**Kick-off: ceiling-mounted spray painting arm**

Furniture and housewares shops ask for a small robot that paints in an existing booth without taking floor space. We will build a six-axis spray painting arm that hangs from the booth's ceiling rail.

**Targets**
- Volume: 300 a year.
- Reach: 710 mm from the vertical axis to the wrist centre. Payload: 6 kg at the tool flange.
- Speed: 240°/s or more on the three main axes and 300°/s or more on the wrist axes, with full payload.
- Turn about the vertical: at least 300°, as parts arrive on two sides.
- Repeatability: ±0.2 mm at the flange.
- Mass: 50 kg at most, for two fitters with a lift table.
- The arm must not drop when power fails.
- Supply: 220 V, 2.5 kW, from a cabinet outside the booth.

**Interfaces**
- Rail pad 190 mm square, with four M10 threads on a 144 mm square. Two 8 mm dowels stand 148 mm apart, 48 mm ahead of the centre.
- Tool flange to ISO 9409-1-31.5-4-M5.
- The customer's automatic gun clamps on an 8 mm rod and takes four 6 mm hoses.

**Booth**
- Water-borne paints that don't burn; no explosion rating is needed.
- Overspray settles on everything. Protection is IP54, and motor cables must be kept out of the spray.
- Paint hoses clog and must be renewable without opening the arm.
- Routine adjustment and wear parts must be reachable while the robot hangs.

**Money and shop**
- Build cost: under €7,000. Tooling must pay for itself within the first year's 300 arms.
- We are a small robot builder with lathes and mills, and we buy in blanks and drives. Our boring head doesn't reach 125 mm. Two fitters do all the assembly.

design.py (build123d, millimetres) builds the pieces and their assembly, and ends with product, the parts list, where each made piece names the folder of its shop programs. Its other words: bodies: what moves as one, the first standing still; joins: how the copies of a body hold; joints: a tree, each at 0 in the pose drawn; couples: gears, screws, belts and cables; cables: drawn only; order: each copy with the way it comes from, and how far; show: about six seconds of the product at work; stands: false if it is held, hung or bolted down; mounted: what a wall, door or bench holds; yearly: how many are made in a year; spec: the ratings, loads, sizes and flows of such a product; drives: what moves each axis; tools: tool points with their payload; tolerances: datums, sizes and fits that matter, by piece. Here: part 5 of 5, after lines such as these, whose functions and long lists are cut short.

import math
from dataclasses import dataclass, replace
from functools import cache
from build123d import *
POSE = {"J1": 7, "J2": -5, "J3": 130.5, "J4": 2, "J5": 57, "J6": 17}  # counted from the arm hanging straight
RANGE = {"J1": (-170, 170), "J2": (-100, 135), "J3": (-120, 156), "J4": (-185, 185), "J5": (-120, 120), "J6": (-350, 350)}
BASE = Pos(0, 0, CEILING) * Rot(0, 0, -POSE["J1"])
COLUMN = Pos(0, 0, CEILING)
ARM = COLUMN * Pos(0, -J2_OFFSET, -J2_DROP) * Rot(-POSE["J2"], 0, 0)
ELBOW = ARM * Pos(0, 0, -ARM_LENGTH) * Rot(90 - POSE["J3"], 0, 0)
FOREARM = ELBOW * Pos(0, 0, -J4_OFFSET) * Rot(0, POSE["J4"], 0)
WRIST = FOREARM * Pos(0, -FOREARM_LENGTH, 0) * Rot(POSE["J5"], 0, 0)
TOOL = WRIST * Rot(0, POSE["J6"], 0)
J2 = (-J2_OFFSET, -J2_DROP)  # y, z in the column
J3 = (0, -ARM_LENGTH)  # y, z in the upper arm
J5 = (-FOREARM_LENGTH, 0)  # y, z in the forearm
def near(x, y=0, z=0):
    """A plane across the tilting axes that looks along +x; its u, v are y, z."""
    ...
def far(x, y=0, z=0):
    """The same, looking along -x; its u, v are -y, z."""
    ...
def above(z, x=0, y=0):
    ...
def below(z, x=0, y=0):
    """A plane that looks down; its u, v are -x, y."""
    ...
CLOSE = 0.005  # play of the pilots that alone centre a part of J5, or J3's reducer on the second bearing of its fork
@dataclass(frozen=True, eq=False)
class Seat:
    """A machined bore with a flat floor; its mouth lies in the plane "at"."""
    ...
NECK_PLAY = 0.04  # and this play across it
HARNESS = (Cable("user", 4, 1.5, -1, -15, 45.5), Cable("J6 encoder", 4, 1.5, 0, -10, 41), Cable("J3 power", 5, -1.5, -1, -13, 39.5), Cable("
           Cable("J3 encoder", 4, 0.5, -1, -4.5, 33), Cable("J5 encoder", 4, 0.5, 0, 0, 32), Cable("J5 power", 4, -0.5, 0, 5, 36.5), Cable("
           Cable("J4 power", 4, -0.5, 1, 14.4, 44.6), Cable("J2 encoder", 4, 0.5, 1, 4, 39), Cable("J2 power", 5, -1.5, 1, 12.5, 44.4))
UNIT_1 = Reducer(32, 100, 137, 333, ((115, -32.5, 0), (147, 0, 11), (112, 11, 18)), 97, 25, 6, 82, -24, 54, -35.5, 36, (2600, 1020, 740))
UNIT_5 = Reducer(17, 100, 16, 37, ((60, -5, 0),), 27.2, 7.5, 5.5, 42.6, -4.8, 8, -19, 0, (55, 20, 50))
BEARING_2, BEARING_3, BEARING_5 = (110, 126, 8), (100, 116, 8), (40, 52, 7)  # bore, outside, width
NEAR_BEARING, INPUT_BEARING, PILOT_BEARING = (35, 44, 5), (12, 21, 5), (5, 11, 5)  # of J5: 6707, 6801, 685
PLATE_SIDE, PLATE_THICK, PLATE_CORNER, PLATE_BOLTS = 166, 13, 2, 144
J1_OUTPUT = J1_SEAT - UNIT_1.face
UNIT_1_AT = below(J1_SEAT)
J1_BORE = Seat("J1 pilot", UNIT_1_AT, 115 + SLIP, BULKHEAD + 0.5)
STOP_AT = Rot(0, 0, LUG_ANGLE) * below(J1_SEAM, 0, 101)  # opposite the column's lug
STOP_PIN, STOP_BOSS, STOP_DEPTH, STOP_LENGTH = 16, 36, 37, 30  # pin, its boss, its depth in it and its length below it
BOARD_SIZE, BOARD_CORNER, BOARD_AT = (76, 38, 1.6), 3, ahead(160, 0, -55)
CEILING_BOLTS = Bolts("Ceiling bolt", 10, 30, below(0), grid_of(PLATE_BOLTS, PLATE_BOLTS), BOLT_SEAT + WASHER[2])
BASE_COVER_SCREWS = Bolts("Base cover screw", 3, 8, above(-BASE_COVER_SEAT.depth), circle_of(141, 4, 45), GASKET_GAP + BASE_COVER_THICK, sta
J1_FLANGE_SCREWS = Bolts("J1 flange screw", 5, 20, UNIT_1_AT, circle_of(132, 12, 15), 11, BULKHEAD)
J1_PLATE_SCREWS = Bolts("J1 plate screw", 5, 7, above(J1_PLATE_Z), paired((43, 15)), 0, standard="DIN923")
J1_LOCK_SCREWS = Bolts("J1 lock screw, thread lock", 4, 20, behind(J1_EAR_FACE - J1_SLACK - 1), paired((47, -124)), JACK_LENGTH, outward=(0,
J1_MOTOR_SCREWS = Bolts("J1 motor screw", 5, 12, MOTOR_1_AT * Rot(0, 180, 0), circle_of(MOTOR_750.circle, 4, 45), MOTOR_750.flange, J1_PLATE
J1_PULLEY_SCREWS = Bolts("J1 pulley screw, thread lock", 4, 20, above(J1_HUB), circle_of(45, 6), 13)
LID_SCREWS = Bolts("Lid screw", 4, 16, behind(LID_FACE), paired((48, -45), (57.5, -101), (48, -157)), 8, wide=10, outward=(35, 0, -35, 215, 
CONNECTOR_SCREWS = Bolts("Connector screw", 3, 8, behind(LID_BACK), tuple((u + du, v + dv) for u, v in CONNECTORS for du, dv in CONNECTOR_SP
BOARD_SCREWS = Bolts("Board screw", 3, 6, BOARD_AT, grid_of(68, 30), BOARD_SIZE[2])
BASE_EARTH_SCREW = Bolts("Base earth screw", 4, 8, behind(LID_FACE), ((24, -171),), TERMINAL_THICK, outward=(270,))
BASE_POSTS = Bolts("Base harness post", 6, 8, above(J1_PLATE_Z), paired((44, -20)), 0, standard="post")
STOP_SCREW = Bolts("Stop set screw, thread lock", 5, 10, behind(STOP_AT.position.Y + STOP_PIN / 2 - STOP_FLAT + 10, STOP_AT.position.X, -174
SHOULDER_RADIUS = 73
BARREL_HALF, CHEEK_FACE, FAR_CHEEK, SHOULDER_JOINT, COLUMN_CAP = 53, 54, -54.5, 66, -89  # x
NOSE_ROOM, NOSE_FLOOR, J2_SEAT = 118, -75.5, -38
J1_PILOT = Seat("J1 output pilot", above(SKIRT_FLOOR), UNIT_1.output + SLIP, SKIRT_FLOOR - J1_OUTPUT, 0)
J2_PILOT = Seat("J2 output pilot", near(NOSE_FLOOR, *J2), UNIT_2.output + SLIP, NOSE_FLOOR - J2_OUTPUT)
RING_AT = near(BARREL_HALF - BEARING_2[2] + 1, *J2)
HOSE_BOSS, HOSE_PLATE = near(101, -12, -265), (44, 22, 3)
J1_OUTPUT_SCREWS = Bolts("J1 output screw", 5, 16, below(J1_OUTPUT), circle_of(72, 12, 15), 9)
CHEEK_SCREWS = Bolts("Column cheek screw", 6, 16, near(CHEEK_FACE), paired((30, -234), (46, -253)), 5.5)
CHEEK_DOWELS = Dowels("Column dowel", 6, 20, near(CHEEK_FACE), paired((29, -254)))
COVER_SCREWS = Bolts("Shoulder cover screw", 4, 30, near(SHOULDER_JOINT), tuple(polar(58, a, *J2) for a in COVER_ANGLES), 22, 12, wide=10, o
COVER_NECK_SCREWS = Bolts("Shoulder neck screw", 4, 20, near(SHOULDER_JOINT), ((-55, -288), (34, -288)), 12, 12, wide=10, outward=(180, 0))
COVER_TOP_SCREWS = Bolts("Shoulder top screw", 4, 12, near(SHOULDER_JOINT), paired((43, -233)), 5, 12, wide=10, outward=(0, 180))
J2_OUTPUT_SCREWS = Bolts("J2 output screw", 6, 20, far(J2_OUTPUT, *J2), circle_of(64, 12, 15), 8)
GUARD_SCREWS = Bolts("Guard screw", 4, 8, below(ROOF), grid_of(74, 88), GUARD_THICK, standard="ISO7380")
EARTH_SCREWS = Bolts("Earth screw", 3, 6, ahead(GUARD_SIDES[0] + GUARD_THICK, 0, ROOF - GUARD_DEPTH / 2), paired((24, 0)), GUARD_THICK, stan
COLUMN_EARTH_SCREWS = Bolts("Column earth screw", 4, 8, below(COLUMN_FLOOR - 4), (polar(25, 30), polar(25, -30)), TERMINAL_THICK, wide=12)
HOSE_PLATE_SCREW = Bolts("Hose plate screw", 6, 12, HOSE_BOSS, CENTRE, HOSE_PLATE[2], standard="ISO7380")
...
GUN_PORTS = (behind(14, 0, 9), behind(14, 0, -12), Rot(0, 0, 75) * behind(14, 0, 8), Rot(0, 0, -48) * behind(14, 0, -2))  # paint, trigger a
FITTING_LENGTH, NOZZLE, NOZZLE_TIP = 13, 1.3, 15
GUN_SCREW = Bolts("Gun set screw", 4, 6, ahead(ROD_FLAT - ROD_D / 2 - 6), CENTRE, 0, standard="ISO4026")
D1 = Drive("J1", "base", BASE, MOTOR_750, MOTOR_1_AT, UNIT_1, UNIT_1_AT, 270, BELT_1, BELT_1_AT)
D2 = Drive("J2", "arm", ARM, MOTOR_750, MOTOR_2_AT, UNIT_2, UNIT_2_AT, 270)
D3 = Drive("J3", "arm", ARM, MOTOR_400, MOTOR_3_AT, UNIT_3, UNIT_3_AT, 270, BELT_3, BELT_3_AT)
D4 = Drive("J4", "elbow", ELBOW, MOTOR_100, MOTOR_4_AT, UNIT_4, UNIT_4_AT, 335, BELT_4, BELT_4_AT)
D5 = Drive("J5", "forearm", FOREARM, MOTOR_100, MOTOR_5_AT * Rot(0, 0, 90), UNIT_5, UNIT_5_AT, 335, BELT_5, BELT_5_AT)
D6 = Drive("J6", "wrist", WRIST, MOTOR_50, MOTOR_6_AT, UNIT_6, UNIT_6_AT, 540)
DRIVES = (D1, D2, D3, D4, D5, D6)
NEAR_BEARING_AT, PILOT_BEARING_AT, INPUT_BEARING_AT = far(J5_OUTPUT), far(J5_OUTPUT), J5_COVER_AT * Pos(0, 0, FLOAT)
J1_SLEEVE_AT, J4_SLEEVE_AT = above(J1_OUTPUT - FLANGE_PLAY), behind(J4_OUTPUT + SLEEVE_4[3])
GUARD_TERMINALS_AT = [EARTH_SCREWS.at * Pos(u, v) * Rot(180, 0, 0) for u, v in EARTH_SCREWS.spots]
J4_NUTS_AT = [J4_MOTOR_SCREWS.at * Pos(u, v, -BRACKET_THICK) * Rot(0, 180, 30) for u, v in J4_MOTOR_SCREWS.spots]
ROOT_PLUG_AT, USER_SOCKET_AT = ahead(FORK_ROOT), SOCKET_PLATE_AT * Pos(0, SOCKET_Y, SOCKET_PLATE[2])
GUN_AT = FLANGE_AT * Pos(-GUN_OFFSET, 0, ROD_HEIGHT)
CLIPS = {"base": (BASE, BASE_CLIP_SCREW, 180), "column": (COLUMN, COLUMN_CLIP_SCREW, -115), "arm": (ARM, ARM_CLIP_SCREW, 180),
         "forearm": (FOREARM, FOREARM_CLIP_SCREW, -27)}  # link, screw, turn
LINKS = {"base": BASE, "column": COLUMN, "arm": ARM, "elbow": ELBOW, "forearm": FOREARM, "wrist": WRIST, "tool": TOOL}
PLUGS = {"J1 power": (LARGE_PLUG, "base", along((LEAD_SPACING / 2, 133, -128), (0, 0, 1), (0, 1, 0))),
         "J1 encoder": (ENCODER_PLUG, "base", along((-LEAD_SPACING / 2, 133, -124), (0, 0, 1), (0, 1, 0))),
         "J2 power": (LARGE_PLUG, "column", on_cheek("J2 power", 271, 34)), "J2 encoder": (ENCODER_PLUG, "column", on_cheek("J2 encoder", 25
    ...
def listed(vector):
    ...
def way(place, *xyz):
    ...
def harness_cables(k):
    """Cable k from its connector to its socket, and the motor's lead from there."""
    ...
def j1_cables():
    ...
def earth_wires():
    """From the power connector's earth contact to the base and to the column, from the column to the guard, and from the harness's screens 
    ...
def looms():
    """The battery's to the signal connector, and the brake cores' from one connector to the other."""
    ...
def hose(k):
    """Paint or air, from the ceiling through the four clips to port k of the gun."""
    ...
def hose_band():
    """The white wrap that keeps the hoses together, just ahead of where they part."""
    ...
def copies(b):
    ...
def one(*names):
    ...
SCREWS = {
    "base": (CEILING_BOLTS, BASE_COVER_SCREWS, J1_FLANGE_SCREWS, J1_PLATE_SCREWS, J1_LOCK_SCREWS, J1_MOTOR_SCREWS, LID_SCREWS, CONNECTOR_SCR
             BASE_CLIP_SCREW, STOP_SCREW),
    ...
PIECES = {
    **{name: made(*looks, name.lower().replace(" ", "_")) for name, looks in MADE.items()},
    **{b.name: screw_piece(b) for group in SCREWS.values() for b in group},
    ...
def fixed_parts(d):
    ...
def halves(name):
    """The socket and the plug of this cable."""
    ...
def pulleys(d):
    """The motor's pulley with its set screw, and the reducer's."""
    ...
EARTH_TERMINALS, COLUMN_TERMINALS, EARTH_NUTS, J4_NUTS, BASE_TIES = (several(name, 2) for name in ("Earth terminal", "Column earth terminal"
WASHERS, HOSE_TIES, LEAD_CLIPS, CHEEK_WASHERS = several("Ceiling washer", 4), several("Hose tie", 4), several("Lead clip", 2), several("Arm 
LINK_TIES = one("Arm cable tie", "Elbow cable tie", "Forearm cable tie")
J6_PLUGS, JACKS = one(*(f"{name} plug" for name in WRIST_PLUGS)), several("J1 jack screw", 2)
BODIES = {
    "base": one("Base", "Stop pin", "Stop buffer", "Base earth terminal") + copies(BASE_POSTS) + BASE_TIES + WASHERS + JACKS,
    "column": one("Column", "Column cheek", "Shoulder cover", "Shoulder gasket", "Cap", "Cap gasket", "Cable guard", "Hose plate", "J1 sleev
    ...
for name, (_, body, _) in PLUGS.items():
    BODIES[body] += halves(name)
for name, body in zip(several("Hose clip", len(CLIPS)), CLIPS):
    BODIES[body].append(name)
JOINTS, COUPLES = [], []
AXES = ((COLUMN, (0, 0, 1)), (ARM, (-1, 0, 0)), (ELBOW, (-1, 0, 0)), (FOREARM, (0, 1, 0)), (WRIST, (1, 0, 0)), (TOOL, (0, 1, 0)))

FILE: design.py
for drive, (link, axis), on, moves in zip(DRIVES, AXES, LINKS, list(LINKS)[1:]):
    j, axis = drive.name, way(link, *axis)
    rotor, generator = f"{j} rotor", f"{j} {'input' if drive.belt else 'rotor'}"
    BODIES[drive.body] += fixed_parts(drive)
    BODIES[rotor] = one(f"{j} motor rotor") + (pulleys(drive)[0] if drive.belt else one(f"{j} wave generator"))
    JOINTS.append({"name": j, "type": "hinge", "on": on, "moves": moves, "at": listed(link.position), "axis": axis, "range": [end - POSE[j] for end in RANGE[j]]})
    JOINTS.append({"name": rotor, "type": "hinge", "on": drive.body, "moves": rotor, "at": listed((drive.link * drive.motor_at).position), "axis": axis})
    COUPLES.append({"follows": generator, "drive": j, "ratio": drive.unit.ratio * (-1 if drive.body == on else 1), "between": one(f"{j} wave generator", f"{j} flexspline"), "unit": True})
    if drive.belt:
        BODIES[generator] = one(f"{j} wave generator") + pulleys(drive)[1]
        JOINTS.append({"name": generator, "type": "hinge", "on": drive.body, "moves": generator, "at": listed((drive.link * drive.unit_at).position), "axis": axis})
        COUPLES.append({"follows": rotor, "drive": generator, "between": [pulleys(drive)[0][0], pulleys(drive)[1][0]], "belt": f"{j} belt-1"})
BODIES["J5 input"] += one("J5 input bearing inner ring", "J5 pilot bearing inner ring")
for body, group in SCREWS.items():
    BODIES[body] += [name for b in group for name in copies(b)]


# ---------------------------------------------------------------- order of assembly
def put(names, place=None, travel=20, *moves):
    """They come in along the place's normal, or by the moves given in its coordinates, from their seat outward."""
    names = [name if name[0] == "@" or name[-2] == "-" or name[-3:-2] == "-" else f"{name}-1" for name in ([names] if isinstance(names, str) else names)]
    if place is None:
        return {"put": names}
    return {"put": names, "path": [way(place, *move) for move in moves]} if moves else {"put": names, "from": way(place, 0, 0, 1), "travel": travel}


def drive_in(link, b, travel=0):
    return put(copies(b), link * b.at, travel or b.length + 2)


def group(name, *steps):
    return {"group": name, "steps": list(steps)}


def motor_parts(d):
    return [f"{d.name} motor {part}" for part in ("stator", "rotor", "brake", "encoder")]


def unit_parts(d):
    return [f"{d.name} {part}" for part in ("reducer", "flexspline", "wave generator")]


def rings(j):
    return [f"{j} bearing outer ring", f"{j} bearing inner ring"]


def fit_pulley(d, k):
    (pulley, screw), at = pulleys(d)[k], d.link * (d.driven_at if k else d.belt_at)
    return put(pulley, at, 30), put(screw, at * pulley_screw(d.motor).at, d.belt.outside / 2)


def motor_group(d, plate, screws, *more):
    return group(f"{d.name} motor", put(plate), put(motor_parts(d), d.link * screws.at, d.motor.shaft_length + 5), drive_in(d.link, screws), *more, *fit_pulley(d, 0))


def fit_belt(d):
    """An endless belt isn't wound: before the motor's plate is screwed down, with the motor pushed toward the reducer, it goes over the pulley that has no flanges"""
    return {"put": one(f"{d.name} belt"), "in_place": "wound"}


def plug_in(d, opening):
    """Once the harness is drawn in, one half is laid in from this side, and the other is plugged into it."""
    for name in (f"{d.name} encoder", f"{d.name} power"):
        (first, second), (kind, body, at) = halves(name), PLUGS[name]
        yield put(first, opening, 50)
        yield put(second, LINKS[body] * at, kind.length / 5 + 1)


def cover(link, name, gasket_name, *joints, travel=40):
    return put(gasket_name, link * joints[0].at, travel), put(name, link * joints[0].at, travel), *(drive_in(link, b) for b in joints)


ORDER = [
    put("Base"),
    group("J1 reducer", put(unit_parts(D1)), put("J1 pulley", BASE * J1_PULLEY_SCREWS.at), drive_in(BASE, J1_PULLEY_SCREWS)),
    put("@J1 reducer", BASE * UNIT_1_AT, 80), drive_in(BASE, J1_FLANGE_SCREWS),
    drive_in(BASE, J1_PLATE_SCREWS), drive_in(BASE, BASE_POSTS),
    motor_group(D1, "J1 motor plate", J1_MOTOR_SCREWS, put(JACKS, BASE * J1_LOCK_SCREWS.at)), put("@J1 motor", BASE * LID_SCREWS.at, 170), fit_belt(D1), drive_in(BASE, J1_LOCK_SCREWS),
    group("column", put("Column"), put("J1 sleeve", COLUMN * J1_SLEEVE_AT), put("J1 grommet", COLUMN * J1_OUTPUT_SCREWS.at, 15)),
    put("@column", COLUMN * J1_OUTPUT_SCREWS.at, 110), drive_in(COLUMN, J1_OUTPUT_SCREWS, 45),
    put("Stop pin", BASE * STOP_AT, STOP_DEPTH + 1), drive_in(BASE, STOP_SCREW), put("Stop buffer", BASE * STOP_AT, STOP_LENGTH + 1),
    put(COLUMN_TERMINALS, COLUMN * COLUMN_EARTH_SCREWS.at, 35), drive_in(COLUMN, COLUMN_EARTH_SCREWS),
    group("cable guard", put("Cable guard"), drive_in(COLUMN, EARTH_SCREWS), *(put(names, COLUMN * GUARD_TERMINALS_AT[0], 8) for names in (EARTH_TERMINALS, EARTH_NUTS))),
    # Sealing compound goes into the guard's folded corners and on its flanges and flap, and later on its mouth and the column's face before the cheek is closed.
    put("@cable guard", COLUMN * GUARD_SCREWS.at), drive_in(COLUMN, GUARD_SCREWS),

    # Before the J2 flange screws, and later the J3 output screws, are drawn up, the gear is turned with a dial on the second bearing, and tapped across its pilot's play to the least run-out.
    group("J2 drive", put(unit_parts(D2)), put("J2 adapter", ARM * J2_ADAPTER_SCREWS.at), drive_in(ARM, J2_ADAPTER_SCREWS),
          put(motor_parts(D2), ARM * J2_MOTOR_SCREWS.at, 40), drive_in(ARM, J2_MOTOR_SCREWS), drive_in(ARM, J2_END_SCREW, 45)),
    motor_group(D3, "J3 motor plate", J3_MOTOR_SCREWS),
    group("upper arm", put("Upper arm"), put(rings("J2"), ARM * J2_BEARING_SEAT.at), put("@J2 drive", ARM * UNIT_2_AT, 160), drive_in(ARM, J2_FLANGE_SCREWS),
          put(unit_parts(D3), ARM * UNIT_3_AT, 50), drive_in(ARM, J3_FLANGE_SCREWS), *fit_pulley(D3, 1),
          put("@J3 motor", ARM * MOTOR_3_AT, 110), fit_belt(D3), drive_in(ARM, J3_PLATE_SCREWS)),
    put("@upper arm", COLUMN * CHEEK_SCREWS.at, 200), drive_in(COLUMN, J2_OUTPUT_SCREWS),
    put("Column cheek", COLUMN * CHEEK_SCREWS.at, 70), drive_in(COLUMN, CHEEK_SCREWS), put(copies(CHEEK_DOWELS), COLUMN * CHEEK_DOWELS.at, 25),
    put("Cheek grommet", COLUMN * CHEEK_SCREWS.at), put("J2 cable ring", COLUMN * RING_AT, 50), drive_in(COLUMN, RING_SCREWS),

    group("J4 reducer", put(unit_parts(D4)), put("J4 pulley", ELBOW * J4_PULLEY_SCREWS.at), drive_in(ELBOW, J4_PULLEY_SCREWS)),
    group("elbow", put("Elbow housing"), put("@J4 reducer", ELBOW * UNIT_4_AT, 70), drive_in(ELBOW, J4_FLANGE_SCREWS)),
    put("@elbow", ELBOW * J3_OUTPUT_SCREWS.at, 120), drive_in(ELBOW, J3_OUTPUT_SCREWS),
    motor_group(D4, "J4 motor bracket", J4_MOTOR_SCREWS, put(J4_NUTS, ELBOW * J4_NUTS_AT[0], 8)),
    put("@J4 motor", ELBOW, 0, (0, 6, -8), (70, 0, 0)), fit_belt(D4), drive_in(ELBOW, BRACKET_SCREWS), drive_in(ELBOW, ELBOW_POST),
    put(rings("J3"), ELBOW * J3_BEARING_SEAT.at), put("Arm cheek", ARM * ARM_DOWELS.at, 40), drive_in(ARM, ARM_CHEEK_SCREWS),
    put(copies(ARM_DOWELS), ARM * ARM_DOWELS.at, 35), put(CHEEK_WASHERS, ARM * ARM_DOWELS.at), drive_in(ARM, ARM_CHEEK_TOP_SCREWS), drive_in(ARM, ARM_POST, 35),

    group("user socket", put("Socket plate"), put("User socket", FOREARM * SOCKET_AT), put("Socket nut", FOREARM * SOCKET_AT * Rot(180, 0, 0))),
    group("forearm hub", put("Forearm hub"), put("J4 sleeve", FOREARM * J4_SLEEVE_AT)),
    group("forearm", put("Forearm"), put("@forearm hub", FOREARM * HUB_SCREWS.at), drive_in(FOREARM, HUB_SCREWS),
          put("Socket gasket", FOREARM * SOCKET_AT), put("@user socket", FOREARM * SOCKET_AT), drive_in(FOREARM, SOCKET_SCREWS)),
    put("@forearm", FOREARM * HUB_AT, 90), drive_in(FOREARM, J4_OUTPUT_SCREWS), put("Blanking plug", FOREARM * ROOT_PLUG_AT), drive_in(FOREARM, FOREARM_POST, 80),
    group("wrist", put("Wrist body"), put(rings("J5"), WRIST * J5_BEARING_SEAT.at), put(rings("J5 pilot"), WRIST * J5_PILOT_SEAT.at)),
    group("J5 sleeve", put("J5 sleeve"), put(rings("J5 near"), WRIST * NEAR_BEARING_AT)),
    group("J5 cover", put("J5 cover"), put(rings("J5 input"), FOREARM * UNIT_5_AT)),
    put("@wrist", FOREARM * HUB_AT, 110), put("@J5 sleeve", FOREARM * J5_BORE.at, 25), put("J5 flexspline", FOREARM * J5_BORE.at), drive_in(WRIST, J5_OUTPUT_SCREWS),
    put("Stub shim", FOREARM * STUB_AT), put("Wrist stub", FOREARM * STUB_AT, 30), drive_in(FOREARM, STUB_SCREWS),
    # The wrist now runs true in both its bearings. The flange screws are drawn up crosswise in three rounds while the wave generator is turned by hand,
    # so the circular spline, and the cover on it, centre themselves on the flexspline; the running torque may then ripple by a tenth at most.
    put("J5 reducer", FOREARM * J5_BORE.at), put("J5 wave generator", FOREARM * J5_BORE.at, 25), put("@J5 cover", FOREARM * J5_BORE.at), drive_in(FOREARM, J5_FLANGE_SCREWS),
    *fit_pulley(D5, 1), motor_group(D5, "J5 motor plate", J5_MOTOR_SCREWS), put("@J5 motor", FOREARM * MOTOR_5_AT, 90), fit_belt(D5), drive_in(FOREARM, J5_PLATE_SCREWS),
    group("J6 drive", put("J6 plate"), put(unit_parts(D6), WRIST * UNIT_6_AT), drive_in(WRIST, J6_UNIT_SCREWS), put(motor_parts(D6), WRIST * J6_MOTOR_SCREWS.at, 25),
          drive_in(WRIST, J6_MOTOR_SCREWS), drive_in(WRIST, J6_END_SCREW, 22), put("Grease nipple", WRIST * NIPPLE.at)),
    put("@J6 drive", WRIST * UNIT_6_AT, 90), drive_in(WRIST, J6_PLATE_SCREWS),
    put(J6_PLUGS, FOREARM * STUB_AT, 35), put(LEAD_CLIPS, FOREARM * LEAD_CLIP_SCREWS.at), drive_in(FOREARM, LEAD_CLIP_SCREWS),
    put("Tool flange", TOOL * FLANGE_AT), drive_in(TOOL, J6_OUTPUT_SCREWS),

    {"put": BASE_TIES + LINK_TIES, "in_place": "tied"},  # once the harness is drawn in
    *plug_in(D1, BASE * LID_SCREWS.at), *plug_in(D2, COLUMN * COVER_SCREWS.at), *plug_in(D3, COLUMN * COVER_SCREWS.at), *plug_in(D4, ARM * ARM_CAP_AT),
    *plug_in(D5, FOREARM * FAR_COVER_SCREWS.at), *plug_in(D6, FOREARM * FAR_COVER_SCREWS.at),
    *cover(FOREARM, "Near forearm cover", "Forearm gasket-1", NEAR_COVER_SCREWS), *cover(FOREARM, "Far forearm cover", "Forearm gasket-2", FAR_COVER_SCREWS),
    *cover(ARM, "Cap-2", "Cap gasket-2", ARM_CAP_SCREWS), *cover(ARM, "Belt cover", "Belt gasket", BELT_COVER_SCREWS),
    *cover(COLUMN, "Shoulder cover", "Shoulder gasket", COVER_SCREWS, COVER_NECK_SCREWS, COVER_TOP_SCREWS), *cover(COLUMN, "Cap", "Cap gasket", COLUMN_CAP_SCREWS),
    put("Hose plate", COLUMN * HOSE_BOSS), drive_in(COLUMN, HOSE_PLATE_SCREW),
    group("rear lid", put("Rear lid"), put("Battery board", BASE * BOARD_AT, 50), drive_in(BASE, BOARD_SCREWS),
          put(["Power connector", "Signal connector"], BASE * CONNECTOR_SCREWS.at), drive_in(BASE, CONNECTOR_SCREWS)),
    put("Base earth terminal", BASE * BASE_EARTH_SCREW.at), drive_in(BASE, BASE_EARTH_SCREW), *cover(BASE, "@rear lid", "Lid gasket", LID_SCREWS),
    *cover(BASE, "Base cover", "Base gasket", BASE_COVER_SCREWS),
    *(put(name, BASE * CEILING_BOLTS.at, 0, (0, 0, CEILING_BOLTS.length + 0.5), (u, 0, 0)) for name, (u, _) in zip(WASHERS + copies(CEILING_BOLTS), 2 * CEILING_BOLTS.spots)),

    group("gun adapter", put("Gun adapter"), put("Flange dowel", TOOL * FLANGE_DOWEL.at, 10)),
    put("@gun adapter", TOOL * FLANGE_AT), drive_in(TOOL, ADAPTER_SCREWS), put("Gun rod", TOOL * far(0)), drive_in(TOOL * FLANGE_AT, ROD_SCREW),
    group("spray gun", put(["Spray gun body", "Spray gun air cap", "Spray gun cylinder"]), *(put(f"Hose fitting-{k + 1}", TOOL * GUN_AT * port) for k, port in enumerate(GUN_PORTS))),
    put("@spray gun", TOOL * far(0), 35), drive_in(TOOL * GUN_AT, GUN_SCREW, 14),
    *(step for k, (link, screw, _) in enumerate(CLIPS.values()) for step in (put(f"Hose clip-{k + 1}", link * screw.at), drive_in(link, screw))),
    {"put": HOSE_TIES, "in_place": "tied"},
]


# The fits about one axis are cut in one set-up, or about a bore of that set-up. A fork's neck gives its second bearing 0.02 of room. J3's seat lies 0.015 off the axis at most.
# J2's seats are too wide for the boring head and are milled, 0.03 apart at most: dialling the reducer in across its pilot's play takes 0.02 of that away.
# At J5 the spline's pilot lies 0.015 off the sleeve's bore at most, and the sleeve adds 0.013: the pilot's play lets the spline move 0.03 as it is centred on its mesh.
# The flexspline lies 0.015 off the wrist's neck and off the pilot bearing at most, which its thin cup takes up.
MILLED_TRUE, BORED_TRUE, SLEEVE_TRUE, COVER_TRUE = 0.06, 0.03, 0.025, 0.015


def fit(s, size="H7", position=MILLED_TRUE):
    """A bore or a neck on the drawing. A press or a transition fit is held about its drawn size."""
    return {"at": listed((s.at * Pos(0, 0, -s.depth / 2)).position), "d": s.d, "size": size, "position": position, "ra": 1.6 if position > BORED_TRUE else 0.8}


def held(face, datum, *fits):
    """A piece seats on this face and is located by the datum, from which its other fits are placed."""
    return {"general": "ISO 2768-mK", "datums": [listed(face), datum["at"]], "features": [{k: v for k, v in datum.items() if k != "position"}, *fits]}

TOLERANCES = {
    "Base": held((0, 3 - PLATE_SIDE / 2, 0), fit(J1_BORE)),
    "Column": held((0, UNIT_1.output / 2 - 3, J1_OUTPUT), fit(J1_PILOT), fit(J2_PILOT)),
    "Column cheek": held((CHEEK_FACE, J2[0], J2[1] - SHOULDER_RADIUS + 5), fit(Seat("neck", near(BARREL_HALF, *J2), BEARING_2[0] - NECK_PLAY, BEARING_2[2]), "h7")),
    "Upper arm": held((J2_SEAT, 0, J2_FLANGE_SEAT.d / 2 - 3), fit(J2_BORE), fit(J2_BEARING_SEAT, "JS7"), fit(J3_BORE)),
    "Arm cheek": held((CHEEK_FACE, -25, -230), fit(Seat("neck", near(ELBOW_HALF, *J3), BEARING_3[0] - NECK_PLAY, BEARING_3[2]), "h7")),
    "Elbow housing": held((J3_OUTPUT, 0, 20), fit(J3_PILOT, "H6", BORED_TRUE), fit(J3_BEARING_SEAT, "JS7", BORED_TRUE), fit(J4_BORE)),
    "Forearm": held((J5_SEAT, J5[0], J5_SLEEVE / 2 + 1), fit(J5_BORE, "JS6", BORED_TRUE), fit(J5_FLANGE_SEAT, "H7", BORED_TRUE), fit(STUB_BORE, "H6", BORED_TRUE), fit(HUB_SEAT)),
    "Wrist body": held((J5_OUTPUT, 0, UNIT_5.output / 2 - 1), fit(J5_PILOT, "H6", BORED_TRUE), fit(Seat("neck", near(J5_OUTPUT), NEAR_BEARING[0] - CLOSE, NEAR_BEARING[2]), "js7", BORED_TRUE),
                       fit(J5_PILOT_SEAT, "JS6", BORED_TRUE), fit(J5_BEARING_SEAT, "JS6", BORED_TRUE)),
    "Wrist stub": held((STUB_FLANGE / 2 - 1, 0, 0), fit(Seat("pilot", above(0), STUB_PILOT, -STUB_NECK), "h6", BORED_TRUE),
                       fit(Seat("neck", above(STUB_NECK), BEARING_5[0] - CLOSE, BEARING_5[2]), "h6", BORED_TRUE)),
    "J5 sleeve": held((J5_SLEEVE / 2 - 1, 0, 0), fit(Seat("outside", above(0), J5_SLEEVE, -SLEEVE_END), "js6", SLEEVE_TRUE),
                      fit(Seat("near bearing seat", below(SLEEVE_END), NEAR_SEAT, NEAR_BEARING[2]), "JS6", SLEEVE_TRUE)),
    "J5 cover": held((J5_COVER_PILOT.d / 2 + 2, 0, 0), fit(J5_COVER_PILOT, "H6", COVER_TRUE), fit(Seat("input bearing seat", below(0), INPUT_SEAT, INPUT_TOP), "JS6", COVER_TRUE)),
    "together": [["Column", "Column cheek"], ["Upper arm", "Arm cheek"]],
}


def spraying(**angles):
    return {j: angle - POSE[j] for j, angle in angles.items()}


product = {
    "name": "Ceiling-mounted six-axis spray painting robot arm",
    "yearly": 300,
    "pieces": PIECES,
    "bodies": BODIES,
    "joins": [[*one(piece, host), "press"] for piece, host in (
        ("J2 bearing outer ring", "Upper arm"), ("J3 bearing outer ring", "Elbow housing"), ("J5 bearing outer ring", "Wrist body"), ("Stop buffer", "Stop pin"),
        ("J5 near bearing outer ring", "J5 sleeve"), ("J5 input bearing outer ring", "J5 cover"), ("J5 pilot bearing outer ring", "Wrist body"), ("J5 sleeve", "Forearm"),
        ("J1 sleeve", "Column"), ("J4 sleeve", "Forearm hub"), ("J1 grommet", "J1 sleeve"), ("Cheek grommet", "Column cheek"), ("Blanking plug", "Forearm"),
        ("Flange dowel", "Gun adapter"))]
    + [[pin, host, "press"] for pins, hosts in ((CHEEK_DOWELS, one("Column", "Column cheek")), (ARM_DOWELS, one("Upper arm", "Arm cheek"))) for pin in copies(pins) for host in hosts]
    + [[tie, post, "tie"] for tie, post in zip(BASE_TIES + LINK_TIES, copies(BASE_POSTS) + one(ARM_POST.name, ELBOW_POST.name, FOREARM_POST.name))],
    "joints": JOINTS,
    "couples": COUPLES,
    "drives": [{"joint": d.name, "by": one(f"{d.name} motor stator", f"{d.name} motor rotor"), "rated": d.rated, "peak": d.peak, "speed": d.speed, "brake": True} for d in DRIVES],
    "tools": [{"on": "Tool flange-1", "at": listed((TOOL * FLANGE_AT).position), "payload_kg": 6}],
    # Electrics. The cabinet outside the booth (220 V, 3 kVA: controller, six servo drives, 24 V supply, two-channel stop relay) is left out.
    # It has the mains breaker, a fuse for each drive and for the 24 V, and each drive's current and heat limits.
    # Its stop buttons and door switch take the drives' power and the brakes' 24 V away, so the brakes close.
    # Rails: three-phase PWM from each drive, 200 V, peak 13 A (J1, J2), 8 A (J3), 3 A (J4, J5, J6); brakes 24 V, 0.5 A (J1, J2), 0.3 A (the others);
    #   encoders 5 V, 0.1 A each, from their drives; encoder back-up 3.6 V, 0.3 mA, from the cell on the battery board; user socket 24 V, 2 A.
    # Each motor and its brake: a black cable of six ETFE cores (U, V, W, earth, brake + and -) from the power connector to its power plug, and on as the motor's lead.
    #   J1 to J3: 4 x 0.75 and 2 x 0.2 mm2, bundle 4.0, over the jacket 5. J4 to J6: 6 x 0.25 mm2, bundle 3.3, over the jacket 4. The encoders report the motors' heat.
    # Power connector, 25 poles: the 18 phases, those of J1 and J2 on two contacts each. The 12 brake cores cross in a blue loom to the signal connector.
    # Each encoder: a grey shielded cable of 3 x 2 x 0.14 mm2 (5 V, 0 V, data pair, back-up + and -) from the signal connector to its encoder plug, and on as its lead.
    # Signal connector, 50 poles: encoders 24, brakes 12, user socket 8 (a grey cable), back-up 6 (a red loom of six pairs from the battery board).
    # Earth: 2.5 mm2 from the power connector to bare seats on the base and on the column, and from the column to the guard; each other link through its motor's earth core and frame.
    # Where a joint twists the harness, its cores lie loose and greased in braided sleeves: J1 has a loop of 430 mm or more, J4 a run of 200 mm between the ties in elbow and forearm.
    # J2 draws on three folds in the upper arm, which hold 50 mm more than the ends of its range take.
    # J3 winds and unwinds a coil of 480 mm in the arm's cheek. J5 bends the two J6 leads (fine-strand, braided, 3.5 across) in coils of their own, between boot and clip.
    # The gun has no electrics: four clear hoses bring paint, trigger air, atomising air and fan air; the paint hose's conductive strip earths it.
    # The hoses follow J1, J2, J3 and J5 through their ranges, and pass under the J1 stop. They wind round the wrist, so while the gun is on, its tool data hold J4 and J6 to 90 degrees each way.
    "cables": [*(c for k in range(len(HARNESS)) for c in harness_cables(k)), *j1_cables(), *earth_wires(), *looms(), *(hose(k) for k in range(len(GUN_PORTS))), hose_band()],
    "order": ORDER,
    "show": [{"move": spraying(J1=-60, J2=40, J3=60, J4=0, J5=15, J6=0), "seconds": 1.2},
             {"move": spraying(J1=110, J2=45, J3=55, J4=-20, J5=10, J6=40), "seconds": 1.6},
             {"move": spraying(J1=110, J2=70, J3=45, J4=20, J5=35, J6=-40), "seconds": 0.7},
             {"move": spraying(J1=-65, J2=75, J3=35, J4=40, J5=30, J6=60), "seconds": 1.6},
             {"move": spraying(**POSE), "seconds": 1.1}],
    "tolerances": TOLERANCES,
    "stands": False,
    "mounted": one("Base") + copies(CEILING_BOLTS),
    "spec": {"grams": 45000,
             "ip": 54,  # an estimate too; it isn't rated for explosive atmospheres, so it is for water-borne paints that don't burn
             "volts": 220, "watts": 2500, "mates": [["Tool flange-1", f"PCD {FLANGE_CIRCLE}"], ["Base-1", f"holes {PLATE_BOLTS}"]],
             "flows": [{"of": "paint", "bar": 3, "in": listed((TOOL * GUN_AT * GUN_PORTS[0] * Pos(0, 0, FITTING_LENGTH - 2)).position),
                        "out": listed((TOOL * GUN_AT * Pos(0, 0, GUN_FRONT + NOZZLE_TIP - 1)).position), "bore": 1}]},
}
